We supply farm contractors who top-dress fields that are too wet or too steep for a tractor. They want an electric multirotor drone that carries and spreads granular fertiliser and seed, and that travels in a van between fields.

1. Carry 22 kg of granules in a 39 L hopper. Grains are up to 5 mm, at 0.75 to 1.1 kg/L, and bags may hold lumps.
2. Hover for at least 6 minutes with a full hopper, with a quarter of the energy left.
3. Run on the packs that contractors already charge: 44.4 V, 16 Ah, 240 A at most, 70 x 220 x 180 mm, 4.7 kg each. They are changed by hand.
4. Give total thrust of at least 1.7 times the take-off weight, and land under control after losing one drive.
5. Ready to fly, stay inside a 3.3 m circle and under 0.8 m high. Fold without tools into a 1.3 m square.
6. Weigh no more than 45 kg with packs and no granules, so that two people can lift it.
7. Empty a full load in 3 minutes at the widest setting. Shut off the flow within 1 second, even if the spreading device has jammed.
8. Land at 0.5 m/s with a full hopper and bend nothing.
9. Work in air of 40 °C, in fertiliser dust and in splashing water.
10. If the radio link is lost or the packs run low: stop spreading, fly home and land. The ground crew needs a stop control on the craft.
11. A damaged drive must be changed in the field with hand tools and no soldering.
12. We need 150 a year. Our maker is a small machine shop that buys in mouldings and circuit boards. It can't lay up or cut carbon laminate.

## Design

## Weight, thrust and energy

I aim for 35 kg empty, with packs. A sum over the pieces comes nearer 39 kg, so I size everything for 62 kg at take-off, or 608 N.

One pack holds 44.4 V x 16 Ah = 710 Wh. Hover takes about 8.4 kW, so one pack gives under 4 minutes with a quarter kept. Two give 0.75 x 1,421 / 8,400 h = 7.6 minutes.

## How many rotors, and on what arms

| Choice | Option | Result |
|---|---|---|
| Rotors | Four | Losing one drive loses the craft |
| | Six, 1.07 m propellers in the 3.3 m circle | More disc area and less hover power; with one drive lost and its opposite idle, 4 x 200 N = 800 N |
| | **Eight, 790 mm** | Six of 150 N leave 900 N |
| Arms | Eight radial tubes | At 22.5° they run through packs that stand beside the hub |
| | **Four roots on the diagonals, each forked into two arms** | Clears the packs; arms fold along the sides |
| Packs | On the deck | Tops at about 797 mm, no height left for a cover |
| | **On the hopper's roof, beside the canopy** | Tops at 645 mm; they lift straight out |

I give up some hover efficiency for thrust after a failure. The motors stand on a 2,200 mm circle, 842 mm apart, so the blade tips pass with 52 mm between them.

## Root arms and folding arms

Two rotors at full thrust bend a root by 300 N x 0.771 m = 231 N m at its outer bolts. A 40 x 1.5 mm square 6061 tube has 2,159 mm³ left there after the bolt holes, so it sees 107 MPa. It yields at about 240, but fatigue at the holes is still to be worked out. Spacers round the bolts keep the tube from being crushed.

Each folding arm is a 30 x 1.5 mm 7075 tube. At the end of its socket, 150 N x 0.513 m = 77 N m gives 84 MPa, of about 500 at yield. Stiffness matters more: the tube bends about 7 mm at full thrust.

The hinge is a 5 mm pin beside the arm's axis. A fluted collar with a Tr 42 x 3 thread draws the split faces together. After four turns it slides back and the arm swings. Turned by hand to about 10 N m, it pulls roughly 2 kN. On the 37.5 mm faces that resists tipping up to 2 kN x 18.75 mm = 37.5 N m. Hover gives 44 N m and full thrust 86 N m, so in flight the faces can part at their lower edge, and the collar's thread and cone carry the rest of the moment. Keeping them shut takes at least 86 / 0.01875 = 4.6 kN, more than a hand gives: the joint needs a wider face or a lever fixed to the collar, and must then be tested for wear. If it works loose and the collar runs back, the arm folds in flight: the collar needs a catch, worked by hand, that a turning collar can't push aside. A printed half-shell, snapped onto the socket, could fill the 28.5 mm between the collar and the cross bolt's head. Still to be worked out: how firmly it must grip to stay on in flight, how a cord keeps it on the arm and clear of the propellers, and how the crew sees that one is missing.

Neighbouring arms fold toward each other into snap clips. The outer stowed rotor lies 470 mm from the centreline and its blades reach 90 mm further, so the folded craft is about 1.12 m square.

## Drives and blades

At 4,000 rpm, 150 N takes about 2.35 kW at the shaft, or 5.6 N m. The motor gives 0.095 N m/A x 60 A = 5.7 N m. It drives the propeller directly, and the margin is thin. Eight drives at 60 A draw 480 A, exactly what two packs allow, so the flight controller holds the total to 440 A.

The shaft runs in two 6001 bearings. The lower one takes the thrust; the upper one floats on a wave spring.

A blade of about 77 g, with its centre of mass 166 mm out, pulls 2.2 kN. The nylon beside its pivot hole is 126 mm², so it sees 18 MPa. Lift alone would bend a 6 mm root to about 120 MPa, and moist PA6-GF30 breaks near 110 MPa. So the root is 8 mm thick, and the blade's inner third is thickened with it: 120 x (6/8)² = 68 MPa, at the cost of a taller hub. The pull relieves part of that, but adds 2.2 kN / 192 mm² = 11 MPa. Fatigue and creep of warm, moist nylon must be worked out, and it needs a spin test.

## Getting granules out

A full load in 3 minutes is 0.12 kg/s. Two ports leave about 1,170 mm² between the wiper's lips, so the lightest granules need only 0.14 m/s. Screens with 16 mm slots stop lumps before the 18 mm wide ports, and a paddle above the outlet keeps granules moving.

A flat slide needs 47 mm of travel; moved the short way, by 22 mm, the slot that lets it pass the bearing housing would run into a port. I use a toothed ring gate that turns 90° round the shaft's housing. The servo's 1.4 N m becomes 2.8 N m at the gate, and a stroke takes 0.5 s at the servo's rated speed. The servo has its own 6 V converter and fuse, so it can shut while the disc is jammed.

The disc is 140 mm across and runs at up to 1,300 rpm, a rim speed of 9.5 m/s. Throwing 0.12 kg/s takes 0.12 x 9.5² = 11 W, or 0.08 N m. A 60 W gear motor gives 0.44 N m at that speed; I plan for 0.2 N m in steady running and have its driver board hold it to 0.4. The agitator's load comes on top and is still to be measured.

## What the hopper stands on

The hopper carries the packs, so it stands on four clamp shelves on two crossbars between the legs. I estimate 4 g for the landing. With 36.4 kg of hopper, granules, packs and spreader on the bars, each shelf takes 357 N, 110 mm from the leg: 39 N m, or 174 MPa in a 16 x 1.5 mm tube. 6061-T6 yields at about 240 MPa.

## Materials and processes at 150 a year

| Pieces | Material | Process, and what it asks |
|---|---|---|
| Hub plates | 6061, 2.5 mm | Laser: flat; holes for pressed-in parts are made in a jig |
| Root arms, arm tubes | 6061, 7075 | Sawn tube, jig-drilled |
| Forks, arm sockets, collars | 7075 | Milled and turned |
| Pods, controller covers | 6061 | Milled: rounded pockets |
| Motor bases, bells | 6061 | Turned, then milled |
| Blades | PA6-GF30 | Injection moulded; 1,200 of each hand a year carry the moulds |
| Leg frames | 6061, 20 x 2 mm | Bent soft on one radius, then aged |
| Hopper | HDPE, 3.5 mm | Rotomoulded: even wall, round edges |
| Canopy | ASA, 2 mm | Vacuum formed: 3° draft |
| Spreader case, disc, leg tees, clips | PA12 | Powder printed: no tools at this volume |
| Gate, screens | 304 | Laser |
| Busbars | Copper, 2 mm | Laser, tinned |

Packs, stators, magnets, bearings, servo, gear motor, radar, avionics and connectors are bought.

## Wiring

Packs slide down onto blind-mate plugs. Two busbars under the deck feed eight sockets, each with an 80 A fuse. The looms run inside the arms; their 9 x 16 mm plugs pass the 20 mm bores. Rubber grips hold the leads and keep water out. The spreader's cable unplugs under the hub.

## Building it and changing a drive

1. Fit out the hopper, then add crossbars, radar and legs.
2. Build the hub on the bench with busbars and root arms, and bolt it to the leg sockets.
3. Add avionics, then folding arms with their looms, then motor pods.
4. Clamp the spreader on the outlet. Fit canopy, packs and, last, propellers.

To change a drive, take out one locating screw and loosen two clamp screws. The pod slides off, a coil of slack follows, and the plug parts.

## Check against the brief

The model that follows still lacks arm joints that stay shut at full thrust, a catch on the collars and a stop control that can be reached safely; all three hold up its release.

| Need | Verdict |
|---|---|
| 22 kg, 39 L | Volume met. Poured granules heap and fill only about 25 to 29 L, so granules under about 0.88 kg/L, which need more than 25 L, may have to be levelled by hand: missed for these. A question for the buyer: may the crew do so, or load less? |
| 6 min hover | 7.6 min by calculation; to be tested |
| Contractors' packs | Met in hover, with two at about 95 A each. Eight drives at 60 A would take the whole 2 x 240 A and leave nothing for the electronics, or for packs that share it unevenly, so the flight controller holds the total to 440 A, or 220 A a pack. This gives eight drives 54 A each: 8 x 54 = 432 A. How evenly the packs share is to be tested; if one takes over 240 / 440 = 55%, the total must come down. Their blind-mate socket is assumed: the buyer must say which connector they have |
| Thrust 1.7 times weight | At 54 A a drive has 54 x 0.095 = 5.1 N m and gives 150 x 5.1 / 5.6 = 137 N; 8 x 137 / 608 = 1.80 by calculation; to be tested with packs run down |
| One drive lost | 900 N left for 608 N. That takes 3.8 N m a drive, over the rated 3: how long the motors stand it must be worked out; control to be tested |
| 3.3 m circle, 0.8 m high | Met: 2.99 m, 0.71 m; this leaves 3.3 - 2.99 = 0.31 m on one side for the stop button's rod |
| 1.3 m folded, no tools | Met: 1.12 m |
| 45 kg | Met on estimate, 35 to 39 kg; to be weighed |
| Empty in 3 min | To be tested; the ports are under four 5 mm grains wide, and must grow if these bridge |
| Shut in 1 s, also when jammed | 0.5 s unloaded; to be tested with granules |
| Landing at 0.5 m/s | To be tested; the legs have no springs, and the crossbars hang in printed nylon tees. The load on both when one leg lands first has to be calculated |
| 40 °C, dust, splash | To be tested; the motors are vented, with sealed bearings. Hover takes 76 x 5.6 / 150 = 2.8 N m of their rated 3, so their heat needs a calculation |
| Link loss, stop control | Link loss and low packs provided for by flight controller, positioning module and radar. Stop control missed: the button under the hub is reached only beneath turning propellers. It must move to the end of a rod that reaches past the blade tips, below them, and folds away by hand. Still to be worked out: how a rod of more than 1,495 - 238 = 1,257 mm from the hub's edge folds into the 1.3 m square, how stiff it must be in the propellers' wind, and how its lead runs. All of this is to be tested |
| Drive change | Met: three screws with a 3 mm key, and a plug |
| 150 a year, no carbon laminate | No laminate: met; the price is aluminium's extra mass. 150 a year isn't shown: the maker must work out the hours for 1,200 each of pods, covers, motor bases, bells, arm sockets and collars |

design.py (build123d, millimetres) builds the pieces and their assembly, and ends with product, the parts list, where each made piece names the folder of its shop programs. Its other words: bodies: what moves as one, the first standing still; joins: how the copies of a body hold; joints: a tree, each at 0 in the pose drawn; stops: copies that meet at the end of a range; couples: gears, screws, belts and cables; cables: drawn only; order: each copy with the way it comes from, and how far; show: about six seconds of the product at work; comes_out: pulls right out; carries: the load of its use; yearly: how many are made in a year; spec: the ratings, loads, sizes and flows of such a product; drives: what moves each axis; tools: tool points with their payload; balances: it walks, flies, swims or balances. Part 1 of 4:

FILE: design.py
"""Eight-rotor agricultural drone: four forked arms, a 39 L hopper and a disc spreader."""

import functools
from math import acos, atan2, cos, degrees, hypot, radians, sin, sqrt, tan

from build123d import *
from build123d import topo_explore_connected_faces


# Layout
WHEELBASE = 2200
ARM_Z = 590  # axis of all arms above the floor
FORK_ANGLE = 42  # each arm from its root's diagonal
ARM_L = WHEELBASE / 2 * sin(radians(22.5)) / sin(radians(FORK_ANGLE))  # fork centre to rotor
FORK_R = WHEELBASE / 2 * cos(radians(22.5)) - ARM_L * cos(radians(FORK_ANGLE))  # hub centre to fork centre
PITCH = {3: 0.5, 4: 0.7, 5: 0.8, 6: 1.0}
CLEAR = {3: 3.4, 4: 4.5, 5: 5.5, 6: 6.6}
PILOT = 2.3  # for 2.9 tapping screws

PLATE_T, PLATE_INSET = 2.5, 7
ROOT, ROOT_WALL, ROOT_CORNER = 40, 1.5, 2.5
ROOT_FROM, ROOT_TO = 120, FORK_R - 24
ROOT_ROWS, ROOT_BOLT_Y = (132, 174, 245), 13  # M5 bolts, at 5 N m, pass through both plates and the root arm, on each side of its leads
ROOT_SPACER = (8, 5.3, ROOT - 2 * ROOT_WALL - 0.1)  # bonded in the root arm round each bolt, so that the bolt doesn't crush it
ROOT_BOLTS = [(r, s * ROOT_BOLT_Y) for r in ROOT_ROWS for s in (-1, 1)]  # the inner four also hold the leg socket
DOWEL_R, DOWEL_D, DOWEL_L, DOWEL_PRESS = 146, 4, 6, 0.02  # sets each root arm on the bottom plate
FLOOR_Z, DECK_Z = ARM_Z - ROOT / 2 - PLATE_T, ARM_Z + ROOT / 2 + PLATE_T  # underside and top of the hub
DECK_END, DECK_OPENING, FLOOR_OPENING = 212, 190, 84
POST, POST_THREAD, POST_AT = 14, 10, [(x, y) for x in (146, -146) for y in (-60, 60)]
STANDOFF_AT = [(x, y) for x in (-115, 115) for y in (-202, 202)]
GROMMET_AT, GROMMET_HOLE = [(128, -25)], 12  # the radar's cable
BULKHEAD_AT, STOP_AT, PANEL_THREAD = (-125, 42), (-45, 208), (16, 1)  # the spreader's socket and the stop button, under the hub
BULKHEAD_IN, BULKHEAD_OUT, STOP_IN, SPREADER_PLUG_L = 14, 14, 28, 40
ANTENNA_AT, ANTENNA_L, ANTENNA_IN, ANTENNA_THREAD = [(x, 217) for x in (-92, 92)], 60, 9, (6, 0.75)  # under the tail, clear of the plates
SEAL_T, SEAL_W, SEAL_SQUEEZE = 3, 13, 0.8

# Canopy: a quarter of its plan as (x, y, corner radius), and rows of heights at the stations across
CANOPY_Z, CANOPY_WALL, CANOPY_DRAFT, CANOPY_ROUND = 560, 2, 3, 10
CANOPY_PLAN = [(160, 116, 16), (218, 138, 16), (218, 178, 25), (140, 238, 80)]
CANOPY_X, CANOPY_STEP = (0, 38, 76, 118, 160, 198, 236), 35
CANOPY_ROWS = [
    (701, 706, 711, 678, 634, 620, 590),
    (700, 705, 710, 677, 635, 621, 590),
    (695, 700, 705, 675, 637, 625, 592),
    (687, 692, 696, 670, 642, 632, 595),
    (675, 679, 683, 663, 648, 638, 598),
    (657, 661, 665, 654, 647, 635, 595),
    (636, 639, 641, 637, 631, 618, 582),
    (600, 601, 602, 599, 593, 583, 555),
]
NOTCH_GAP, NOTCH_D, NOTCH_AT = 5, 56, [(x, y) for x in (-199.5, 199.5) for y in (-201, 201)]  # round the root arms
NOTCH_SEAL, NOTCH_SQUEEZE = (53.5, 10), 1  # width and thickness of the foam that fills them
CANOPY_SEAT = CANOPY_PLAN[0][0] - (ARM_Z - CANOPY_Z) * tan(radians(CANOPY_DRAFT))  # its outside, at its screws
CANOPY_PAD, HEAD_WASHER, HEAD_WASHER_SET = 4, 1.5, 1.3  # rubber washers inside and outside

# Power distribution
CARRIER_D, CARRIER_T, CARRIER_SCREWS = 116, 5, [(x, y) for x in (-36, 36) for y in (-36, 36)]
BAR, BAR_T, BAR_WINDOW, TERMINAL_Y, TERMINAL_D = 80, 2, 22, 20, 14
TERMINAL_FOOT, TERMINAL_FLATS, TERMINAL_DROP = 12, 10, CARRIER_T + 0.2  # the foot stands proud of the carrier, so that the lugs bear on brass
CLINCH_D, STANDOFF_D = 5.4, 4.2  # holes for self-clinching M4 nuts and M3 standoffs
XT90_PINS, XT90_Y = 11, 6.5  # XT90: pins 11 apart
BAR_Z = [ARM_Z + s * XT90_PINS / 2 - 1 - BAR_T for s in (-1, 1)]  # undersides of the minus and the plus bar
LUG_T, BUS_COVER_H, BATTERY_LEAD = 2, 15, 8.5
ARM_FUSE, TAP_FUSE, TAP_Y = (38, 12, 7), (20, 7, 6), 48

# Deck
DAMPER_R, DAMPER_H, DAMPER_STEM, TRAY_T = 106, 10, 5, 2
POWER_BOARD, POWER_AT, POWER_HOLES, POWER_LIFT = (92, 50), (0, 158), [(x, y) for x in (-42, 42) for y in (-21, 21)], 7.5
BOARD_T, WIRE_HOLE, POWER_PADS = 1.6, 3.75, {"inlet": (0, -18), "signals": (-18, -19), "spreader": (-36, 0)}
MODULES = {  # length, width, height, place on the deck
    "Power module": (46, 36, 14, (-68, -168)),
    "CAN hub": (46, 40, 14, (68, -168)),
    "Radio": (40, 34, 13, (-76, 172)),
    "Positioning module": (42, 40, 16, (76, 172)),
}
COMPASS_AT, CONTROLLER = (0, -150), (72, 50, 20)

# Fork and fold: lengths run from the fork's centre along the arm
FORK_H, FORK_ROUND, FORK_BODY, FORK_FILLET = 42, 8, 32, 5.5
FORK_BACK = ROOT_TO - FORK_R
SPIGOT, SPIGOT_L, SPIGOT_BORE, SPIGOT_BORE_TO, SPIGOT_SCREWS = 36.6, 44, 22, 4, (12, 33)
THREAD_D, THREAD_P, THREAD_ANGLE, THREAD_PLAY = 42, 3, 30, 0.1
NOSE_CREST, NOSE_ROOT, NUT_CREST, NUT_ROOT, NOSE_RELIEF = 41.8, 38.5, 39, 42.5, (37, 42)
SPLIT, FLANGE_D, CABLE_BORE = 56, 37.5, 20
PIN_AT, PIN_D, PIN_L, PIN_PLAY, PIN_PRESS, TONGUE_H, SLOT_H = (48, 13.5), 5, 22, 0.1, 0.02, 12, 12.2
O_RING, O_RING_AT, O_GROOVE = (34, 2), 66, (37.4, 2.7)  # in the collar; brakes it wherever it stands
KNUCKLE_R = FLANGE_D / 2 - PIN_AT[1]
SLEEVE_D, FLANGE_TO, SLEEVE_TO, CROSS_BOLT, CROSS_FLAT, CROSS_SEAT = 34, 60.5, 116, 106, 16.5, 10
COLLAR_D, COLLAR_FROM, COLLAR_TO, FLUTES, FLUTE_D, FLUTE_R, FLUTE_L = 48, 33, 74, 12, 8, 26.8, 24
COLLAR_TRAVEL = CROSS_BOLT - 3.5 - COLLAR_TO  # until it meets the cross bolt's head
TUBE_D, TUBE_WALL, TUBE_FIT, TUBE_FROM = 30, 1.5, 0.1, 62

# Stowing: two arms fold toward each other. The peg on the right arm's pod snaps into a clip on the next root arm, then the left one's into a clip on the right arm
FOLD, BLADES_ASIDE = {-1: 106, 1: 91}, 10
PEG_D, PEG_L, PEG_SHANK, PEG_PRESS = 12, 16, (8, 7), 0.03
CLIP_WALL, CLIP_L, CLIP_MOUTH, CLIP_STEM, CLIP_BAND, CLIP_FIT = 1.6, 14, 10, 6, 18, 0.3

# Leads, and the rubber grips that they pass: holes as (up, across, diameter)
CORE_D, SIGNAL_D, PHASE_D, LAMP_LEAD_D, LEAD_Y, PHASE_Z, LAMP_LEAD_Z = 5, 3, 4, 2.5, 4, -3.5, -9
GRIP_T, GRIP_SQUEEZE, GRIP_SLIT, LEAD_Z, POD_GRIP_X, ROOT_GRIP_R = 3, 0.4, 0.4, -2, -52, 124
LOOM_PLUG, LOOM_PLUG_X, LOOM_POLE = (20, 9, 16), -172, 4.5  # each half of the pod's plug, which passes the fork's bores
COIL_R, COIL_STEP, COIL_FROM, COIL_TURNS = 11.5, 16.5, -484, 4  # slack that lets the plug come out of the tube
POD_GRIP = [(PHASE_Z, y, PHASE_D) for y in (-5.5, 0, 5.5)] + [(LAMP_LEAD_Z, 0, LAMP_LEAD_D)]
ROOT_GRIP = [(k * XT90_PINS / 2, y, CORE_D if k else SIGNAL_D) for k in (-1, 0, 1) for y in (-XT90_Y, XT90_Y)]
RADAR_LEAD, SPREADER_LEAD, TIES_Z = 5, 7, (450, 380)

# Pod: x runs outward from the rotor's axis, z up from the arm's axis
POD_IN, POD_STEP, POD_OUT, POD_W, BEAM_W, POD_H, POD_ROUND, POD_NOSE = -150, -51, 56, 46, 40, 34, 3, 18
POD_TOP = POD_H / 2
POD_SOCKET, POD_BORE, POD_BORE_TO = -100, 25, 44
TUBE_L = ARM_L + POD_SOCKET - TUBE_FROM
CLOCK_X, CLOCK_PLAY = -128, 0.1  # an M5 screw enters a hole in the tube, and keeps the rotor's axis upright
PINCH_AT, SLIT, SLIT_SAW, SLIT_END, PINCH_SEAT = [(-139, 19), (-118, 19)], 1, 32, (-116, 29), -13
WELL, LAMP_ROOM, LEAD_SLOT = (-79, 36, 36, 6), (45, 32, 4.5), (-33, 13, 20, 4.5)
WELL_FLOOR, LAMP_ROOF, LEAD_FLOOR, DRAIN = -13.5, 12.5, 5, (3, 1.5)
PINCH_RECESS, PINCH_THREAD, COVER_RECESS, COVER_THREAD, COVER_WALL = 10, 9, 6, 7.5, 2
MOTOR_FEET, MOTOR_PILOT = [(x, y) for x in (-17, 17) for y in (-11, 11)], 31.5
COVER_SCREWS = [(x, y) for x in (POD_IN + 4.5, POD_STEP - 4.5) for y in (-18, 18)]
ESC_X, ESC_BOARD, ESC_HOLES = (POD_IN + POD_STEP) / 2, (79, 39), [(-3.5, -15.5), (-3.5, 15.5)]
ESC_POWER, ESC_SIGNAL, ESC_LAMP, ESC_PHASES, LAMP_INLET = [(9.5, -9), (9.5, 11)], (7, 0), (13, 0), [(35, y) for y in (-10, 0, 10)], (-13, 0)
GASKET_T, GASKET_SET = 1, 0.85
COVER_Z, COVER_TOP, COVER_HIGH, COVER_STEP = POD_TOP + GASKET_SET, 36, 40, -108
COVER_ROOM, COVER_CEILING, FIN_ROOT, GROOVE, GROOVE_Y = (82, 41, 3.5), 24.5, 27.5, 3, [-12, -6, 0, 6, 12]
HEAT_PAD, HEAT_PAD_X, PAD_SEAT = (16, 34, 2), -77, 22  # squeezed by a fifth on the transistors
LAMP, LAMP_H, LAMP_WALL, LAMP_TAPER, LAMP_ROUND = (62, 38, 9), 17, 2, 14, 3
LAMP_SCREWS, LENS_D, LENS_T, LAMP_WINDOW = [(-26.5, 0), (26.5, 0)], 22, 2, 18

# Motor, 8318 outrunner: heights from the arm's axis
MOTOR_D, MOTOR_TOP = 94, 54
BEARING, BEARING_FIT, JOURNAL_PRESS = (12, 28, 8), 0.02, 0.008  # 6001, sealed; seats H7, journals k5
PRELOAD = (27.6, 23.5, 0.8)  # the lower bearing is bonded and takes the thrust; the upper one floats on this wave spring
BEARING_Z, TOWER_D, TOWER_TOP = (20, 37), 33, 45
STATOR_D, STACK, STATOR_Z, SLOTS, POLES = 83, 18, 27, 36, 40
BASE_FLOOR, BASE_RIM, BASE_BOSS, VENTS, VENT_R, VENT_D = 20, 24, 50, 8, 35, 16
RING_FROM, RING_TO, RING_BORE = 25, 47, 90
BELL_HUB, BELL_ROOM, BELL_CEILING, BELL_VENTS, BELL_VENT_Z, BELL_VENT_D = 41, 85, 51, 12, 49, 2.5
SHAFT_HEAD, SHAFT_THREAD = (16, 2), 10
HUB_SCREWS = [(x, y) for x in (-8, 8) for y in (-13.5, 13.5)]

# Propeller: rows of (station from the pivot, leading edge, trailing edge, pitch angle, thickness, edge land)
PIVOT, EYE_R, BLADE_T, BLADE_FOLD, HUB_T, WASHER_T, PROP_PLATE_T = 35, 12, 8, 105, 8, 1.6, 3
POST_GAP, POST_CORNER, HUB_POCKET, HUB_WEB = 14, 2, (34, 9, 4), 5
BLADE_Z = MOTOR_TOP + HUB_T + WASHER_T + BLADE_T / 2
BLADE_SLEEVE_D, WAVE_GAP = 8, 0.7  # the bolt clamps the sleeve; a wave washer gives the blade its friction
SHIM_T = 0.5  # picked from 0.1 to 1 for each blade, to set that gap; it also keeps the wave washer off the nylon
PROP_PLATE_Z = BLADE_Z + BLADE_T / 2 + WASHER_T + SHIM_T + WAVE_GAP
BLADE_RISE, CAMBER = 8, 0.05  # of the tip over the root; of the chord
BLADE_ROWS = [
    (14, 12, -12, 0, 8, 8), (32, 13, -14, 5, 8, 5.9), (56, 16, -23, 13, 7.7, 2.7), (86, 20, -32, 17, 7.2, 1.3), (125, 20, -32, 16, 6.3, 0.9),
    (175, 19, -29, 14, 5.1, 0.9), (230, 17, -24, 12.5, 4.2, 0.9), (285, 13, -19, 11, 3.3, 0.9), (330, 8, -13, 10, 2.4, 0.9), (360, 2, -8, 9.5, 1.5, 0.9),
]

# Landing gear: the legs lie on the diagonals
LEG_D, LEG_WALL, LEG_BEND, LEG_TOP, LEG_FOOT = 20, 2, 60, 112, 354
LEG_HIP, LEG_TOE = Vector(LEG_TOP, LEG_TOP, FLOOR_Z), Vector(LEG_FOOT, LEG_FOOT, LEG_D / 2)
LEG_WAY = (LEG_TOE - LEG_HIP).normalized()
LEG_LEAN = degrees(acos(-LEG_WAY.Z))
SOCKET_FLANGE, SOCKET_D, SOCKET_SEAT, SOCKET_SHOULDER, SOCKET_L, SOCKET_BOLT = (67, 58, 10), 28, 14, 29, 62, 46
SOCKET_FACE, SOCKET_RECESS, SOCKET_W, LEG_FIT = SOCKET_D / 2 - 1, 10, 33, 0.1
CROSSBAR_D, CROSSBAR_WALL, CROSSBAR_Z = 16, 1.5, 313
TEE_AT = LEG_HIP + LEG_WAY * ((CROSSBAR_Z - FLOOR_Z) / LEG_WAY.Z)
TEE_ANGLE = degrees(acos(LEG_WAY.X))  # between leg and crossbar
TEE_D, TEE_SPAN, BRANCH_D, BRANCH_SEAT, BRANCH_L, TEE_BOLT, BRANCH_BOLT = 27, (-45, 20), 22, 15, 42, -28, 33
CLAMP_W, CLAMP_FRONT, CLAMP_SCREW_Z, CLAMP_X, RADAR_X = 20, 11, 13, 112, 152
SHELF_W, SHELF_T, SHELF_LEG = 28, 5, 7  # of the four clamps that reach under the hopper
RADAR, BRACKET_W, BRACKET_T, BRACKET_FOOT, BRACKET_TOP, BRACKET_PEAK = (80, 62, 14), 62, 2, -26, 26, 44
RADAR_SCREWS = [(-24, -44), (24, -44)]

# Hopper
TANK_WALL, TANK_ROUND, TANK_BLEND = 3.5, 9, 6
TANK_TOP, LEDGE_Z, BELT_Z, FUNNEL_Z, OUTLET_Z = 462, 317, 288, 130, 99
BELT_PLAN = [(213, 100), (175, 202)]
FUNNEL_PLAN = [(70, 32), (59, 62)]
UPPER_Y = (165, 130)  # front face at the ledge and at the roof
# The columns are chutes that carry the fillers out from under the canopy; the rear one is high and takes a hand
COLUMNS = {-1: (124, 322, TANK_TOP), 1: (158, 362, 505)}  # front and rear: width, reach, top
COLUMN_FOOT, COLUMN_LIP, COLUMN_ROUND, RAMP_Y, RAMP_ANGLE = 307, 30, 12, 128, 30
FLUTE_X, TANK_FLUTE, FLUTE_Z, FUNNEL_FLUTE_Z = 114, (36, 13), 346, (258, 140)
NICHE, NICHE_Z = (44, 176), 282  # width and back of the four ledges on which the hopper stands
OUTLET_D, SPOUT_H, SPOUT_BLEND = 96, 10, 2
FILLER_Y, SPOUT_D, NECK_H, NECK_IN_CAP = {-1: -265, 1: 282}, {-1: 72, 1: 108}, {-1: 58, 1: 30}, {-1: 22, 1: 16}
NECK_OVER, THREAD_OVER, CAP_OVER, CAP_PITCH, CAP_TOP, CAP_SEAL_T = 18, 12, 22, 3, 5, 2  # diameters over the spout's
NUT_D, NUT_SINK = 7, 0.8  # hole for countersunk M5 rivet nuts
OUTLET_PIN_Z, OUTLET_PIN_HOLE, OUTLET_PIN_SEAT = 111, 3.5, 55.5  # two screws that key the spreader on the outlet
SCREEN_T, SCREEN_SLOT, SCREEN_BAR = 1.5, 16, 2  # its slots are just narrower than the spreader's ports
BATTERY, BATTERY_X, SHEET_T, BATTERY_PAD_T = (70, 220, 180), 202, 2, 1
BATTERY_SEAT = SHEET_T + BATTERY_PAD_T
TRAY_X, TRAY_DROP, TRAY_LIP, TRAY_SCREWS = (95, 240), 46, 90, [(x, y) for x in (110, 150) for y in (-85, 85)]
RACK_RUNGS, RACK_RUNG, RACK_SPINE, RACK_SCREWS = (-100, 0, 100), (150, 46), 70, [(x, y) for x in (-55, 55) for y in (-100, 100)]
STRAP_W, STRAP_T, STRAP_Z = 25, 1.5, 76
GUIDE_PLAY, GUIDE_WING, GUIDE_FROM = 1, 16, 8  # the lips are channels that lead a battery down on its plug
DOCK, DOCK_X, DOCK_NOSE, DOCK_NOSE_X, DOCK_LEAD_X = (45, 44, 20), 163.5, (12, 32, 14), 178, 152  # the plug stands on the tray
DOCK_FLANGE, DOCK_SCREWS = (18, 72, 4), [(150, y) for y in (-29, 29)]

# Spreader: heights from the floor
CASE_D, CASE_WALL, CASE_Z, CASE_DECK, CASE_COLLAR = 156, 2.5, 73, 96, 120
DRIVE_BOX = (-36, 56, 108)  # left, right, rear
SPREADER_FLOOR_Z, SPREADER_FLOOR_T = 74, 4
FLOOR_SCREWS = [(60, 36), (-60, 36), (-57, -41), (57, -41), (0, -70), (-26, 98), (46, 98)]
PORT = (25, 43, 33)  # inner radius, outer radius, half angle
GATE_M, GATE_TEETH, PINION_TEETH, GATE_T, PINION_T, GATE_PLAY = 1.5, 68, 34, 1.5, 2, 0.3
SERVO_Y = GATE_M * (GATE_TEETH + PINION_TEETH) / 2
GEAR_M, SHAFT_TEETH, GEAR_TEETH, GEAR_Z, BACKLASH = 1, 20, 40, (87.5, 93.5), 0.2
MESH_PLAY, FLOOR_PLAY = 0.2, 0.2  # the gears stand apart by as much as the floor, which carries the disc shaft, can shift in the case
AGITATOR_Y = -GEAR_M * (SHAFT_TEETH + GEAR_TEETH) / 2 - MESH_PLAY
GATE_Z = SPREADER_FLOOR_Z + SPREADER_FLOOR_T
WIPER_Z, WIPER_T, WIPER_D, WIPER_GRIP, WIPER_LIP, PARTITION_T = GATE_Z + GATE_T + 0.1, 1, 98, 0.6, 5, 1.5  # the lip stands so many degrees into each port
CHUTE_Z, POST_TIP = WIPER_Z + WIPER_T + PARTITION_T, 6
SMALL_BEARING, SMALL_BEARING_Z = (8, 16, 5), (67, 77)  # 688, sealed
BOSS_D, BOSS_Z, BOSS_FLANGE, BOSS_SCREWS = 24, (62.5, 82), (40, 2.5), [(16 * cos(radians(a)), 16 * sin(radians(a))) for a in (90, 210, 330)]
DISC_D, DISC_Z, VANES, VANE_H = 140, 45, 4, 18
GEARMOTOR, GEARMOTOR_SCREWS, SET_SCREW_Z = (36, 62), [(x, y) for x in (-10, 10) for y in (-10, 10)], 85.3
COUPLING_POCKET, COUPLING_Z, COUPLING_FLOAT, COUPLING_PLAY = (12.5, 10.5, 3), (86.5, 96), 1.2, 0.2
CAP_LUGS, LEAD_HOLE, LEAD_WAY = [(-15, 22), (15, 22)], (0, 22.5), (13.5, 6.5)  # passes the motor's plug
SERVO, SERVO_X, SERVO_SCREWS = (40.5, 20, 28), 10.25, [(x, y) for x in (-14.5, 35) for y in (-5, 5)]
SERVO_COVER_SCREWS = [(-26, 0), (46.5, 0)]
BUSH_TOP, PADDLE_Z, PADDLE = 125, 180, (44, 12, 2, 14)
BUSH_D, BUSH_PRESS, SHAFT_SEAL = 8, 0.06, (10, 6, 4)
DRIVER_BOARD, DRIVER_AT, DRIVER_HOLES, DRIVER_Z = (64, 26), (0, 48), [(-28, 0), (28, 0)], 92.6
INLET_Z, DRIVER_PADS = 88, {"inlet": (-12, 8), "motor": (7, 8), "servo": (20, -8)}

UP, DOWN = (Align.CENTER, Align.CENTER, Align.MIN), (Align.CENTER, Align.CENTER, Align.MAX)
CENTRE = [(0, 0)]


def polar(r, angle):
    return r * cos(radians(angle)), r * sin(radians(angle))


def turn(point, angle):
    return polar(hypot(*point), degrees(atan2(point[1], point[0])) + angle)


def ring_of(r, count, first=0):
    return [polar(r, first + 360 * k / count) for k in range(count)]


def outline(points, plane=Plane.XY):
    """A face through (x, y) or (x, y, corner radius)."""
    face = Face(Wire.make_polygon([p[:2] for p in points]))
    for x, y, r in (p for p in points if len(p) > 2):
        face = face.fillet_2d(r, [face.vertices().sort_by_distance((x, y, 0))[0]])
    return plane * face


def rounded(length, width, r, at=(0, 0), plane=Plane.XY):
    return outline([(at[0] + sx * length / 2, at[1] + sy * width / 2, r) for sx, sy in ((1, -1), (1, 1), (-1, 1), (-1, -1))], plane)


def both_sides(half):
    """An outline from its half at +y."""
    return half + [(p[0], -p[1], *p[2:]) for p in reversed(half) if p[1]]


def four_sides(quarter):
    return both_sides(quarter + [(-p[0], *p[1:]) for p in reversed(quarter)])


def level(z, down=False):
    """A plane at that height, seen from above, or from below (its y is then -y)."""
    return Plane((0, 0, z), (1, 0, 0), (0, 0, -1 if down else 1))


def spin(profile):
    """Adds a turned body from its half section (radius, z)."""
    revolve(outline(profile, Plane.XZ), Axis.Z)


def raise_up(face, height, z=0, mode=Mode.ADD):
    extrude(Pos(0, 0, z) * face, height, dir=(0, 0, 1), mode=mode)


def bosses(plane, points, d, height):
    with Locations(plane), Locations(*points):
        Cylinder(d / 2, height, align=UP)


def holes(plane, points, d, depth, tip=0):
    """Holes down from the plane; tip: the angle of the drill's point."""
    with Locations(plane), Locations(*points):
        Cylinder(d / 2, depth, align=DOWN, mode=Mode.SUBTRACT)
    if tip:
        with Locations(plane.offset(-depth)), Locations(*points):
            Cone(0, d / 2, d / 2 / tan(radians(tip / 2)), align=DOWN, mode=Mode.SUBTRACT)


def tapped(plane, points, d, depth):
    """Blind threads, drilled two pitches deeper."""
    holes(plane, points, d - PITCH[d], depth + 2 * PITCH[d], 140)
    holes(plane, points, d, depth)


def lead_in(plane, points, d, size=0.5):
    with Locations(plane), Locations(*points):
        Cone(d / 2, d / 2 + size, size, align=DOWN, mode=Mode.SUBTRACT)


def gear(module, teeth):
    """Involute teeth of 20 degrees, one of them on +x."""
    pitch = module * teeth / 2
    base, root, tip = pitch * cos(radians(20)), pitch - 1.25 * module, pitch + module
    involute = lambda r: degrees(tan(acos(min(base / r, 1))) - acos(min(base / r, 1)))
    half = lambda r: 90 / teeth - degrees(BACKLASH / 2 / pitch) + involute(pitch) - involute(r)
    edges = []
    for k in range(teeth):
        at = lambda r, side, k=k: polar(r, 360 * k / teeth + side * half(r))
        edges += [Edge.make_three_point_arc(at(root, -1), at(pitch, -1), at(tip, -1)), Edge.make_line(at(tip, -1), at(tip, 1)),
                  Edge.make_three_point_arc(at(tip, 1), at(pitch, 1), at(root, 1)), Edge.make_line(at(root, 1), at(root, -1, k + 1))]
    return Face(Wire(edges))


# ---------------------------------------------------------------- Canopy


def canopy_plan(inset=0.0, z=0.0):
    face = outline(four_sides(CANOPY_PLAN))
    return Pos(0, 0, z) * (Face(face.outer_wire().offset_2d(-inset)) if inset else face)


@functools.cache
def canopy_body(wall=0.0, below=0.0):
    """The drafted skirt under the twin-ridged roof; with wall, the room inside."""
    across = [-x for x in CANOPY_X[:0:-1]] + list(CANOPY_X)
    arches = [Edge.make_spline([(x, k * CANOPY_STEP, z) for x, z in zip(across, CANOPY_ROWS[abs(k)][:0:-1] + CANOPY_ROWS[abs(k)])], parameters=across) for k in range(1 - len(CANOPY_ROWS), len(CANOPY_ROWS))]
    roof = Shell.make_loft([Wire([arch]) for arch in arches]).face()
    if wall:
        steps = [k / 28 for k in range(29)]
        sign = 1 if roof.normal_at(0.5, 0.5).Z > 0 else -1
        roof = Face.make_surface_from_array_of_points([[roof.position_at(u, v) - roof.normal_at(u, v) * sign * wall for u in steps] for v in steps], tol=0.05, max_deg=5)
    slope, high = tan(radians(CANOPY_DRAFT)), 170
    with BuildPart() as body:
        loft([canopy_plan(wall - below * slope, CANOPY_Z - below), canopy_plan(wall + high * slope, CANOPY_Z + high)], ruled=True)
        add(Solid.extrude(roof, (0, 0, -300)), mode=Mode.INTERSECT)
        fillet(body.faces().sort_by(Axis.Z)[-1].edges(), CANOPY_ROUND - wall)
    return body.part


def make_canopy():
    with BuildPart() as canopy:
        add(canopy_body())
        add(canopy_body(CANOPY_WALL, 1), mode=Mode.SUBTRACT)
        holes(level(ARM_Z + ROOT / 2 + NOTCH_GAP), NOTCH_AT, NOTCH_D, 2 * ROOT)
        for x, y in POST_AT:  # screws behind the batteries
            holes(Plane((x * 1.12, y, ARM_Z), z_dir=(x, 0, 0)), CENTRE, CLEAR[4], 12)
    return canopy.part


# ---------------------------------------------------------------- Hopper


def faceted(facets, corner, ends=(1, -1)):
    """A block cut by facets (point, outward normal) and their mirror images, its edges rounded; ends: to the rear, to the front or both."""
    with BuildPart() as block:
        Box(1200, 1200, 1200)
        for (x, y, z), (a, b, c) in facets:
            for sx, sy in {(sx if a else 1, sy if b else 1) for sx in (1, -1) for sy in ends}:
                split(bisect_by=Plane((sx * x, sy * y, z), z_dir=(sx * a, sy * b, c)), keep=Keep.BOTTOM)
        fillet(block.edges(), corner)
    return block.part


def facet(a, b, c):
    """The facet through three points that run anticlockwise, seen from outside."""
    return a, tuple(round(v, 9) for v in (Vector(b) - a).cross(Vector(c) - a).normalized())


def funnel_front(z):
    return FUNNEL_PLAN[1][1] + (BELT_PLAN[1][1] - FUNNEL_PLAN[1][1]) * (z - FUNNEL_Z) / (BELT_Z - FUNNEL_Z)


def upper_front(z):
    return UPPER_Y[0] + (UPPER_Y[1] - UPPER_Y[0]) * (z - LEDGE_Z) / (TANK_TOP - LEDGE_Z)


def column_floor(s, y):
    """The height of a column's underside, that far from the middle."""
    _, reach, top = COLUMNS[s]
    return COLUMN_FOOT + (top - COLUMN_LIP - COLUMN_FOOT) * (y - BELT_PLAN[1][1]) / (reach - BELT_PLAN[1][1])


def creases(part, low, high):
    """The edges between two heights at which faces meet at an angle."""
    def angle(edge):
        normals = [Face(face).normal_at(edge @ 0.5) for face in topo_explore_connected_faces(edge, part)]
        return normals[0].get_angle(normals[-1])

    return [edge for edge in part.edges().filter_by_position(Axis.Z, low, high) if angle(edge) > 8]


@functools.cache
def tank_body():
    """The hopper's outer form."""
    (side_x, side_y), (front_x, front_y) = BELT_PLAN
    (low_x, low_y), (_, low_front) = FUNNEL_PLAN
    side, corner, lean = (side_x, side_y, BELT_Z), (front_x, front_y, BELT_Z), 0.02
    flank = [(side, (1, 0, lean)), (side, (front_y - side_y, side_x - front_x, 109 * lean))]
    roof = ((0, 0, TANK_TOP), (0, 0, 1))
    funnel = [facet(side, (side_x, 0, BELT_Z), (low_x, 0, FUNNEL_Z)), facet(corner, side, (low_x, low_y, FUNNEL_Z)), facet((0, front_y, BELT_Z), corner, (0, low_front, FUNNEL_Z)), ((0, 0, FUNNEL_Z), (0, 0, -1))]
    with BuildPart() as tank:
        add(faceted([*flank, *funnel, (corner, (0, 1, 0)), ((0, 0, LEDGE_Z), (0, 0, 1))], TANK_ROUND))
        add(faceted([*[(Vector(p) - Vector(n).normalized() * 2, n) for p, n in flank], roof, ((0, UPPER_Y[0], LEDGE_Z), (0, TANK_TOP - LEDGE_Z, UPPER_Y[0] - UPPER_Y[1])), ((0, 0, BELT_Z + 4), (0, 0, -1))], TANK_ROUND))
        for s, (width, reach, top) in COLUMNS.items():
            walls = [((width / 2, 0, COLUMN_FOOT), (1, 0, lean)), ((0, reach, top - COLUMN_LIP), (0, 1, lean)), ((0, 0, top), (0, 0, 1)), ((0, 0, BELT_Z), (0, 0, -1)), ((0, 0, 0), (0, -1, 0))]
            chute = ((0, front_y, COLUMN_FOOT), (0, top - COLUMN_LIP - COLUMN_FOOT, front_y - reach))
            ramp = [((0, RAMP_Y, TANK_TOP), (0, *polar(1, 90 + RAMP_ANGLE)))] * (top > TANK_TOP)
            add(faceted([*walls, chute, *ramp], COLUMN_ROUND, [s]))
        width, depth = TANK_FLUTE
        for s in (-1, 1):
            for x in (-FLUTE_X, FLUTE_X):  # stiffening flutes
                foot = Plane((x, s * upper_front(FLUTE_Z), FLUTE_Z), (1, 0, 0), (0, s * (UPPER_Y[1] - UPPER_Y[0]), TANK_TOP - LEDGE_Z))
                extrude(rounded(width, 2 * depth, TANK_BLEND + 0.5, plane=foot), 140, dir=foot.z_dir, mode=Mode.SUBTRACT)
            for x in (-CLAMP_X, CLAMP_X):
                ledge = Plane((x, s * (NICHE[1] + 30), NICHE_Z), (1, 0, 0), (0, 0, -1))
                extrude(rounded(NICHE[0], 60, TANK_BLEND + 0.5, plane=ledge), 40, dir=(0, s * lean, -1), mode=Mode.SUBTRACT)
            top, end = FUNNEL_FLUTE_Z
            head = Plane((0, s * funnel_front(top), top), (1, 0, 0), (0, s * (funnel_front(end) - funnel_front(top) + 30), end - top))
            extrude(rounded(width, 40, TANK_BLEND + 0.5, plane=head), 150, dir=head.z_dir, mode=Mode.SUBTRACT)
        fillet([edge for edge in creases(tank.part, FLUTE_Z - 15, TANK_TOP + 1) if abs(abs(edge.center().X) - FLUTE_X) < width * 0.53] + creases(tank.part, end - 5, NICHE_Z + 1), TANK_BLEND)
        fillet(creases(tank.part, BELT_Z + 12, TANK_TOP + 5), TANK_WALL + 1.5)
        bosses(level(OUTLET_Z), CENTRE, OUTLET_D, 50)
        for s, (_, _, top) in COLUMNS.items():
            bosses(level(top - 10), [(0, FILLER_Y[s])], SPOUT_D[s], 10 + SPOUT_H)
        fillet([edge for _, _, top in COLUMNS.values() for edge in creases(tank.part, top - 0.1, top + 0.1)] + creases(tank.part, FUNNEL_Z - 1, FUNNEL_Z + 4), SPOUT_BLEND)
    return tank.part


def tank_room():
    return tank_body().solid().offset_3d([], -TANK_WALL)


FILLERS = {s: Pos(0, FILLER_Y[s], top) for s, (_, _, top) in COLUMNS.items()}
MOUTHS = [(level(OUTLET_Z, True), OUTLET_D - 2 * TANK_WALL), *[(Plane(at).offset(SPOUT_H), SPOUT_D[s] - 2 * TANK_WALL) for s, at in FILLERS.items()]]
CLAMPS = [(-CLAMP_X, -1), (CLAMP_X, -1), (-CLAMP_X, 1), (CLAMP_X, 1), (RADAR_X, -1)]  # x, and front or rear
BELT_NUTS = [Plane((x, s * BELT_PLAN[1][1], CROSSBAR_Z - CLAMP_SCREW_Z), z_dir=(0, s, 0)) for x, s in CLAMPS]
OUTLET_PINS = [Plane((s * OUTLET_D / 2, 0, OUTLET_PIN_Z), z_dir=(s, 0, 0)) for s in (1, -1)]
TRAY_NUTS = [Plane((*p, TANK_TOP)) for p in [*TRAY_SCREWS, *(turn(p, 180) for p in TRAY_SCREWS), *RACK_SCREWS]]
ROOF_NUTS = TRAY_NUTS + [Plane((*turn(p, a), TANK_TOP)) for a in (0, 180) for p in DOCK_SCREWS]


def make_tank():
    with BuildPart() as tank:
        add(tank_body())
        add(tank_room(), mode=Mode.SUBTRACT)
        for plane, d in MOUTHS:
            holes(plane, CENTRE, d, TANK_WALL)
        with Locations(*BELT_NUTS, *ROOF_NUTS):
            Cylinder(NUT_D / 2, 3 * TANK_WALL, mode=Mode.SUBTRACT)
            Cone(NUT_D / 2, NUT_D / 2 + NUT_SINK, NUT_SINK, align=DOWN, mode=Mode.SUBTRACT)
        with Locations(*OUTLET_PINS):
            Cylinder(OUTLET_PIN_HOLE / 2, 3 * TANK_WALL, mode=Mode.SUBTRACT)
    return tank.part


# ---------------------------------------------------------------- Propeller blade


def blade_line(row, hand, side, trim=0.0):
    """Points from leading to trailing edge: side 1 the upper face, -1 the lower, 0 the camber line."""
    x, lead, trail, angle, thick, land = row
    points = []
    for f in (0, 0.06, 0.18, 0.35, 0.6, 0.82, 1):
        f = trim + f * (1 - 2 * trim)
        y = lead + (trail - lead) * f
        camber = 4 * CAMBER * (lead - trail) * f * (1 - f) * (1 - land / BLADE_T)
        half = land / 2 + (thick - land) / 2 * 2.9 * f**0.5 * (1 - f) ** 1.3  # thickest well forward, against flutter
        rise = BLADE_RISE * ((x - BLADE_ROWS[0][0]) / BLADE_ROWS[-1][0]) ** 2
        points.append(Vector(x, hand * y, rise + y * tan(radians(angle)) + camber + side * half))
    return points


def blade_curve(points):
    return Edge.make_spline(points, parameters=list(range(len(points))))


def make_blade(hand):
    sections = []
    for row in BLADE_ROWS:
        upper, lower = blade_line(row, hand, 1), blade_line(row, hand, -1)[::-1]
        sections.append(Wire([blade_curve(upper), Edge.make_line(upper[-1], lower[0]), blade_curve(lower), Edge.make_line(lower[-1], upper[0])]))
    with BuildPart() as blade:
        add(Solid.make_loft(sections))
        with BuildSketch(level(-BLADE_T / 2)):
            Circle(EYE_R)
            Rectangle(BLADE_ROWS[0][0], 2 * EYE_R, align=(Align.MIN, Align.CENTER))
            Circle(BLADE_SLEEVE_D / 2 + 0.15, mode=Mode.SUBTRACT)
        extrude(amount=BLADE_T)
    return blade.part


def make_left_blade():
    return make_blade(1)


def make_right_blade():
    return make_blade(-1)


# ---------------------------------------------------------------- Hub

DIAGONALS = [45, 135, 225, 315]
PLATE_BOLTS = [turn(p, a) for a in DIAGONALS for p in ROOT_BOLTS]
DAMPER_AT = ring_of(DAMPER_R, 4)
DOWELS = ring_of(DOWEL_R, 4, DIAGONALS[0])
POWER_POSTS = [(POWER_AT[0] + x, POWER_AT[1] + y) for x, y in POWER_HOLES]
TERMINALS = [(0, -TERMINAL_Y), (0, TERMINAL_Y)]  # minus, plus


def make_bottom_plate():
    with BuildPart() as plate:
        raise_up(canopy_plan(PLATE_INSET), PLATE_T)
        top = level(PLATE_T)
        holes(top, PLATE_BOLTS, CLEAR[5], PLATE_T)
        holes(top, POST_AT + STANDOFF_AT, CLEAR[4], PLATE_T)
        holes(top, CENTRE, FLOOR_OPENING, PLATE_T)
        holes(top, GROMMET_AT, GROMMET_HOLE, PLATE_T)
        holes(top, [BULKHEAD_AT, STOP_AT], PANEL_THREAD[0] + 0.3, PLATE_T)
        holes(top, ANTENNA_AT, ANTENNA_THREAD[0] + 0.3, PLATE_T)
        holes(top, DOWELS, DOWEL_D - DOWEL_PRESS, PLATE_T)
        holes(top, CARRIER_SCREWS, CLINCH_D, PLATE_T)
    return plate.part


def make_top_plate():
    with BuildPart() as plate:
        raise_up(canopy_plan(PLATE_INSET), PLATE_T)
        raise_up(rounded(500, 2 * DECK_END, 5), PLATE_T, mode=Mode.INTERSECT)
        top = level(PLATE_T)
        holes(top, PLATE_BOLTS, CLEAR[5], PLATE_T)
        holes(top, POST_AT + STANDOFF_AT, CLEAR[4], PLATE_T)
        holes(top, CENTRE, DECK_OPENING, PLATE_T)
        holes(top, DAMPER_AT, DAMPER_STEM, PLATE_T)
        holes(top, POWER_POSTS, STANDOFF_D, PLATE_T)
    return plate.part


def make_rim_seal():  # shuts the canopy from below
    with BuildPart() as seal:
        raise_up(canopy_plan(CANOPY_WALL - SEAL_SQUEEZE), SEAL_T)
        raise_up(canopy_plan(SEAL_W), SEAL_T, mode=Mode.SUBTRACT)
    return seal.part


def make_notch_seal():  # shuts the canopy round a root arm
    (width, thick), low, high = NOTCH_SEAL, ROOT / 2 + PLATE_T, ROOT / 2 + NOTCH_GAP + NOTCH_SQUEEZE
    with BuildPart() as seal:
        raise_up(rounded(low + high, width, 1.5, ((high - low) / 2, 0)), thick)
        raise_up(rounded(ROOT, ROOT, ROOT_CORNER), thick, mode=Mode.SUBTRACT)
    return seal.part


def make_root_arm():
    with BuildPart() as arm:
        extrude(rounded(ROOT, ROOT, ROOT_CORNER, plane=Plane.YZ.offset(ROOT_FROM)), ROOT_TO - ROOT_FROM, dir=(1, 0, 0))
        inside = ROOT - 2 * ROOT_WALL
        extrude(rounded(inside, inside, ROOT_CORNER - ROOT_WALL, plane=Plane.YZ.offset(ROOT_FROM)), ROOT_TO - ROOT_FROM, dir=(1, 0, 0), mode=Mode.SUBTRACT)
        holes(level(-ROOT / 2, True), [(DOWEL_R, 0)], DOWEL_D + 0.1, ROOT_WALL)
        holes(level(ROOT / 2), ROOT_BOLTS + [(ROOT_TO - x, 0) for x in SPIGOT_SCREWS], CLEAR[5], ROOT)
    return arm.part


def ring(outer, bore, height):
    with BuildPart() as piece:
        Cylinder(outer / 2, height, align=UP)
        holes(level(height), CENTRE, bore, height)
    return piece.part


def make_root_spacer():
    return ring(*ROOT_SPACER)


def make_hub_post():
    with BuildPart() as post:
        Box(POST, POST, ROOT)
        for down in (False, True):
            tapped(level(-ROOT / 2 if down else ROOT / 2, down), CENTRE, 4, POST_THREAD)
        holes(Plane.YZ.offset(POST / 2), CENTRE, 4, POST)
    return post.part


def terminal_foot(play=0.0):
    with BuildSketch() as foot:
        Circle(TERMINAL_FOOT / 2 + play)
        Rectangle(2 * TERMINAL_FOOT, TERMINAL_FLATS + 2 * play, mode=Mode.INTERSECT)
    return foot.face()


def make_carrier():
    with BuildPart() as carrier:
        Cylinder(CARRIER_D / 2, CARRIER_T, align=UP)
        for at in TERMINALS:
            raise_up(Pos(*at) * terminal_foot(0.15), CARRIER_T, mode=Mode.SUBTRACT)
        holes(level(CARRIER_T), CARRIER_SCREWS, CLEAR[4], CARRIER_T)
    return carrier.part


def make_bus_cover():
    with BuildPart() as cover:
        spin([(0, 0), (CARRIER_D / 2, 0, 4), (CARRIER_D / 2, BUS_COVER_H), (CARRIER_D / 2 - 2, BUS_COVER_H), (CARRIER_D / 2 - 2, 2, 2), (0, 2)])
        bosses(level(1), CARRIER_SCREWS, 11, BUS_COVER_H - 1)
        holes(level(BUS_COVER_H), CARRIER_SCREWS, CLEAR[4], BUS_COVER_H)
        for _, y in TERMINALS:  # notches for the battery leads; silicone shuts them and covers the lugs
            extrude(rounded(12, 24, 5, (y, BUS_COVER_H), Plane.YZ), CARRIER_D, both=True, mode=Mode.SUBTRACT)
    return cover.part


def make_busbar():
    with BuildPart() as bar:
        raise_up(Rot(0, 0, 45) * rounded(BAR, BAR, 8), BAR_T)
        holes(level(BAR_T), TERMINALS[:1], CLEAR[6], BAR_T)
        holes(level(BAR_T), TERMINALS[1:], BAR_WINDOW, BAR_T)
    return bar.part


def terminal_length(k):
    return BAR_Z[k] - FLOOR_Z


def make_terminal(k):
    with BuildPart() as terminal:
        Cylinder(TERMINAL_D / 2, terminal_length(k), align=UP)
        raise_up(terminal_foot(), TERMINAL_DROP, -TERMINAL_DROP)
        holes(level(terminal_length(k)), CENTRE, 6, terminal_length(k) + TERMINAL_DROP)
    return terminal.part


def make_minus_terminal():
    return make_terminal(0)


def make_plus_terminal():
    return make_terminal(1)


def make_controller_tray():
    reach, half, (x, y) = DAMPER_R + 10, 10, (44, 34)
    with BuildPart() as tray:
        raise_up(outline(four_sides([(reach, half, 8), (x, half, 8), (x, y, 6), (half, y, 8), (half, reach, 8)])), TRAY_T)
        holes(level(TRAY_T), DAMPER_AT, DAMPER_STEM, TRAY_T)
    return tray.part


def bare_board(length, width, corner, mounting, wires=()):
    with BuildPart() as board:
        raise_up(rounded(length, width, corner), BOARD_T)
        holes(level(BOARD_T), mounting, 3.2, BOARD_T)
        if wires:
            holes(level(BOARD_T), wires, WIRE_HOLE, BOARD_T)
    return board.part


def make_power_board():  # 44 V to 24 V and 6 V
    return bare_board(*POWER_BOARD, 3, POWER_HOLES)


# ---------------------------------------------------------------- Fork and fold


def stub_plane(side):
    """Its z runs along the arm from the fork's centre, its x points up."""
    return Plane((0, 0, 0), (0, 0, 1), (*polar(1, side * FORK_ANGLE), 0))


def on_arm(side, along, out):
    """A point of the fork's plan; out: toward the side that the arm folds to."""
    return turn((along, side * out), side * FORK_ANGLE)


def fork_plan(back=FORK_BACK):
    half = FORK_H / 2
    knee = (-half * tan(radians(FORK_ANGLE / 2)), half, 12)
    return outline(both_sides([(back, half), knee, on_arm(1, SPLIT, half), on_arm(1, SPLIT, -half), (half / sin(radians(FORK_ANGLE)), 0, FORK_FILLET)]))


STUB = [(NOSE_ROOT / 2, SPLIT), (NOSE_CREST / 2, SPLIT - (NOSE_CREST - NOSE_ROOT) / 2), (NOSE_CREST / 2, FORK_BODY)]
NOSE_GROOVE, NUT_GROOVE = SPLIT, SPLIT - THREAD_P / 2 + THREAD_PLAY  # where each passes the top of the arm; the flanks bear as the collar is drawn tight
# The slot lets the tongue go further than the clips let an arm fold, so the hinge is never levered
SLOT_SAW, SLOT_WALL, SLOT_END, SLOT_ANGLE = 40, KNUCKLE_R + 0.15, 4, FOLD[-1] + 4


def groove_width(root):
    """Of the trapezoidal groove, at its root."""
    return THREAD_P / 2 + THREAD_PLAY - abs(THREAD_D - THREAD_P / 2 - root) * tan(radians(THREAD_ANGLE / 2))


def thread_groove(root, mouth, z):
    """One turn, right-handed, that starts on +x at z."""
    narrow = groove_width(root) / 2
    wide = narrow + abs(mouth - root) / 2 * tan(radians(THREAD_ANGLE / 2))
    with BuildPart(mode=Mode.PRIVATE) as groove:
        with BuildLine():
            Helix(THREAD_P, THREAD_P, root / 2, (0, 0, z))
        sweep(outline([(root / 2, z - narrow), (mouth / 2, z - wide), (mouth / 2, z + wide), (root / 2, z + narrow)], Plane.XZ), is_frenet=True)
    return groove.part


def cut_thread(plane, root, mouth, z, turns):
    groove = thread_groove(root, mouth, z)
    for k in turns:
        add(plane * Pos(0, 0, k * THREAD_P) * groove, mode=Mode.SUBTRACT)


def slot_path():
    """The saw's centre in (along, out)."""
    stand_off = polar(SLOT_SAW / 2 - SLOT_WALL, SLOT_ANGLE - 90)
    return [(PIN_AT[0] + stand_off[0] + x, PIN_AT[1] + stand_off[1] + y) for x, y in (polar(30, SLOT_ANGLE), polar(-SLOT_END, SLOT_ANGLE))]


def is_fork_rim(edge):
    return edge.center().X > FORK_BACK + 1 and hypot(edge.center().X, edge.center().Y) < SPLIT - 1


def spigot_section():
    return rounded(SPIGOT, SPIGOT, 3, plane=Plane.YZ.offset(FORK_BACK))


def make_fork():
    back, half, cheek = FORK_BACK, FORK_H / 2, SPLIT - PIN_AT[0]
    with BuildPart() as fork:
        raise_up(fork_plan(), FORK_H, -half)
        fillet([e for e in fork.edges() if abs(e.center().Z) > half - 0.01 and is_fork_rim(e)], FORK_ROUND)
        extrude(spigot_section(), SPIGOT_L, dir=(-1, 0, 0))
        end = Plane((back - SPIGOT_L, 0, 0), z_dir=(-1, 0, 0))
        chamfer(fork.faces().sort_by(Axis.X)[0].edges(), 0.5)
        holes(end, CENTRE, SPIGOT_BORE, SPIGOT_L - back + SPIGOT_BORE_TO, 140)
        holes(level(half), [(back - x, 0) for x in SPIGOT_SCREWS], 5, FORK_H)
        for side in (1, -1):
            stub = stub_plane(side)
            revolve(stub * outline([*STUB, (30, FORK_BODY), (30, SPLIT)], Plane.XZ), Axis((0, 0, 0), stub.z_dir), mode=Mode.SUBTRACT)
            add(stub * Pos(0, 0, NOSE_RELIEF[0]) * ring(THREAD_D + 2, NOSE_ROOT - 0.1, NOSE_RELIEF[1] - NOSE_RELIEF[0]), mode=Mode.SUBTRACT)
            cut_thread(stub, NOSE_ROOT, THREAD_D, NOSE_GROOVE, range(-5, 1))
            holes(stub.offset(SPLIT), CENTRE, CABLE_BORE, SPLIT, 140)
            with BuildSketch(level(-SLOT_H / 2)):
                SlotArc(Edge.make_line(*[on_arm(side, *p) for p in slot_path()]), SLOT_SAW)
            extrude(amount=SLOT_H, mode=Mode.SUBTRACT)
            x, y = PIN_AT
            with BuildSketch(level(-half)):  # the cheeks are rounded about the pin
                add(outline([on_arm(side, x + a * (cheek + 1), y + b * (cheek + 1)) for a, b in ((0, 0), (1, 0), (1, 1), (0, 1))][::side]))
                with Locations(on_arm(side, x, y)):
                    Circle(cheek, mode=Mode.SUBTRACT)
            extrude(amount=FORK_H, mode=Mode.SUBTRACT)
            holes(level(half), [on_arm(side, x, y)], PIN_D - PIN_PRESS, FORK_H)
    return fork.part


# The socket, the collar and the tube lie along z; x points up, and the arm folds toward -y
cone = lambda d: (d / 2, FLANGE_TO + (FLANGE_D - d) / 2)  # the seat of 45 degrees on which the collar draws the socket
SOCKET_OUTSIDE = [(SLEEVE_D / 2 - 0.5, SLEEVE_TO), (SLEEVE_D / 2, SLEEVE_TO - 0.5), cone(SLEEVE_D), cone(FLANGE_D), (FLANGE_D / 2, PIN_AT[0] - KNUCKLE_R)]
SOCKET_INSIDE = [((TUBE_D + TUBE_FIT) / 2 + 0.5, SLEEVE_TO), ((TUBE_D + TUBE_FIT) / 2, SLEEVE_TO - 0.5), ((TUBE_D + TUBE_FIT) / 2, TUBE_FROM), (CABLE_BORE / 2, TUBE_FROM)]

def make_arm_socket():
    with BuildPart() as socket:
        spin([*SOCKET_OUTSIDE, (CABLE_BORE / 2, PIN_AT[0] - KNUCKLE_R), *SOCKET_INSIDE[::-1]])
        with BuildPart(mode=Mode.PRIVATE) as blank:
            with Locations((0, 0, SPLIT)):
                Cylinder(FLANGE_D, SLEEVE_TO, align=UP)
            with BuildSketch(Plane.YZ):  # the tongue
                with Locations((-PIN_AT[1], SPLIT)):
                    SlotCenterToCenter(2 * (SPLIT - PIN_AT[0]), 2 * KNUCKLE_R, rotation=90)
            extrude(amount=TONGUE_H / 2, both=True)
        add(blank.part, mode=Mode.INTERSECT)
        holes(Plane.YZ.offset(10), [(-PIN_AT[1], PIN_AT[0])], PIN_D + PIN_PLAY, 20)
        holes(Plane.YZ.offset(20), [(0, CROSS_BOLT)], CLEAR[4], 40)
        for x in (CROSS_FLAT + 2, -CROSS_FLAT - 2):
            with Locations((x, 0, CROSS_BOLT)):
                Box(4, 20, CROSS_SEAT, mode=Mode.SUBTRACT)
    return socket.part


COLLAR_OUTSIDE = [(COLLAR_D / 2 - 3.5, COLLAR_TO), (COLLAR_D / 2, COLLAR_TO - 12), (COLLAR_D / 2, COLLAR_FROM + 0.5), (COLLAR_D / 2 - 0.5, COLLAR_FROM)]
COLLAR_GUIDE, COLLAR_THREAD, COLLAR_SHOULDER, COLLAR_LIP = NUT_ROOT + 0.1, (43, 55.5), 60, SLEEVE_D + 0.2
O_GROOVE_Z = (O_RING_AT - O_GROOVE[1] / 2, O_RING_AT + O_GROOVE[1] / 2)
COLLAR_MOUTH = [(COLLAR_GUIDE / 2 + 0.8, COLLAR_FROM), (COLLAR_GUIDE / 2, COLLAR_FROM + 0.8), (COLLAR_GUIDE / 2, COLLAR_THREAD[0] - 1), (NUT_CREST / 2, COLLAR_THREAD[0] + 0.8)]
COLLAR_SEAT = [cone(FLANGE_D + 2 * (FLANGE_TO - COLLAR_SHOULDER)), cone(COLLAR_LIP), (COLLAR_LIP / 2, COLLAR_TO)]


def make_lock_collar():
    """A union nut: four turns on the fork's nose draw the socket's cone. Its thread is greased."""
    end = COLLAR_THREAD[1]
    with BuildPart() as collar:
        spin([*COLLAR_OUTSIDE, *COLLAR_MOUTH, (NUT_CREST / 2, end), (COLLAR_GUIDE / 2, end), (COLLAR_GUIDE / 2, COLLAR_SHOULDER), *COLLAR_SEAT])
        cut_thread(Plane.XY, NUT_ROOT, NUT_CREST - 0.2, NUT_GROOVE, range(-5, 1))
        holes(level(O_GROOVE_Z[1]), CENTRE, *O_GROOVE)
        holes(level(COLLAR_TO), ring_of(FLUTE_R, FLUTES), FLUTE_D, FLUTE_L)
    return collar.part


def make_arm_tube():
    with BuildPart() as tube:
        add(ring(TUBE_D, TUBE_D - 2 * TUBE_WALL, TUBE_L))
        holes(Plane.YZ.offset(20), [(0, CROSS_BOLT - TUBE_FROM)], CLEAR[4], 40)
        holes(Plane.XZ, [(0, ARM_L + CLOCK_X - TUBE_FROM)], 5 + CLOCK_PLAY, 20)  # in one wall: the other shuts the pod's slit against water
    return tube.part


def folded_arm(side):
    """A stowed arm, seen from its own root."""
    pin = Pos(PIN_AT[0], side * PIN_AT[1])
    return Pos(FORK_R, 0) * Rot(0, 0, side * FORK_ANGLE) * pin * Rot(0, 0, side * FOLD[side]) * pin.inverse()


PEG_X = ARM_L + POD_OUT + PEG_L - CLIP_L / 2
ROOT_PEG = Rot(0, 0, 90) * folded_arm(-1) * Pos(PEG_X, 0)  # seen from the root arm that takes it
ARM_PEG = folded_arm(-1).inverse() * Rot(0, 0, -90) * folded_arm(1) * Pos(PEG_X, 0)  # seen from the arm that takes it


def stow_clip(peg, side, section):
    """A band round the tube, and on two webs a pair of jaws that hold the peg with 17 N."""
    r, half = PEG_D / 2, CLIP_MOUTH / 2
    back = sorted(tuple((peg * Pos(s * CLIP_L / 2, side * r)).position)[:2] for s in (-1, 1))
    middle, jaws = (back[0][0] + back[1][0]) / 2, Plane(peg * Location(Plane.YZ))
    mouth = [(0, half), (-side * sqrt(r * r - half * half), half), (-side * PEG_D, PEG_D * 0.8)]
    with BuildPart() as clip:
        extrude(Plane.YZ.offset(middle) * section(CLIP_FIT + 2 * CLIP_WALL), CLIP_BAND / 2, both=True)
        for z in (-CLIP_STEM / 2, CLIP_STEM / 2 - CLIP_WALL):
            raise_up(outline([(middle - CLIP_BAND / 2, 0), (middle + CLIP_BAND / 2, 0), *back[::-1]]), CLIP_WALL, z)
        bosses(jaws.offset(-CLIP_L / 2), CENTRE, PEG_D + 2 * CLIP_WALL, CLIP_L)
        holes(jaws.offset(CLIP_L), CENTRE, PEG_D, 2 * CLIP_L)
        extrude(outline(both_sides(mouth), jaws), CLIP_L / 2 + 1, both=True, mode=Mode.SUBTRACT)
        extrude(Plane.YZ.offset(middle) * section(CLIP_FIT), CLIP_BAND, both=True, mode=Mode.SUBTRACT)
    return clip.part


def make_root_clip():
    return stow_clip(ROOT_PEG, -1, lambda grow: rounded(ROOT + grow, ROOT + grow, ROOT_CORNER + grow / 2))


def make_arm_clip():
    return stow_clip(ARM_PEG, 1, lambda grow: Face(Wire.make_circle((TUBE_D + grow) / 2)))


PEG_SHANK_R = (PEG_SHANK[0] + PEG_PRESS) / 2
PEG = [(PEG_SHANK_R - 0.5, -PEG_SHANK[1]), (PEG_SHANK_R, 0.5 - PEG_SHANK[1]), (PEG_SHANK_R, 0), (PEG_D / 2, 0), (PEG_D / 2, PEG_L)]


def make_stow_peg():
    with BuildPart() as peg:
        spin([(0, -PEG_SHANK[1]), *PEG, (0, PEG_L)])
    return peg.part


def rubber_grip(face, leads):
    """Takes the pull off the leads, and shuts their way against water. It is slit to each hole, and laid round the finished leads."""
    with BuildPart() as grip:
        raise_up(face, GRIP_T)
        for up, across, d in leads:
            holes(level(GRIP_T), [(up, across)], d, GRIP_T)
            outward = 90 * across / abs(across) if across else 0 if up > LAMP_LEAD_Z else 180
            with Locations(Pos(up, across) * Rot(0, 0, outward)):
                Box(ROOT, GRIP_SLIT, GRIP_T, align=(Align.MIN, Align.CENTER, Align.MIN), mode=Mode.SUBTRACT)
    return grip.part


def loom_section(less=0.0):
    return rounded(LOOM_PLUG[2] - less, LOOM_PLUG[1] - less, 3 - less / 2)


def make_cable_grip():  # holds the pod's plug in the tube, and seals round it
    with BuildPart() as grip:
        Cylinder((TUBE_D + GRIP_SQUEEZE) / 2 - TUBE_WALL, GRIP_T, align=UP)
        raise_up(loom_section(GRIP_SQUEEZE), GRIP_T, mode=Mode.SUBTRACT)
    return grip.part


def make_pod_grip():
    return rubber_grip(Face(Wire.make_circle((POD_BORE + GRIP_SQUEEZE) / 2)), POD_GRIP)


def make_root_grip():
    inside = ROOT - 2 * ROOT_WALL + GRIP_SQUEEZE
    return rubber_grip(rounded(inside, inside, ROOT_CORNER - ROOT_WALL + GRIP_SQUEEZE / 2), ROOT_GRIP)


# ---------------------------------------------------------------- Pod

ESC_SCREWS = [(ESC_X + x, y) for x, y in ESC_HOLES]


def pod_plan():
    return outline(both_sides([(POD_IN, POD_W / 2), (POD_STEP, POD_W / 2, 8), (POD_STEP + 12, BEAM_W / 2, 12), (POD_OUT, BEAM_W / 2, POD_NOSE)]))
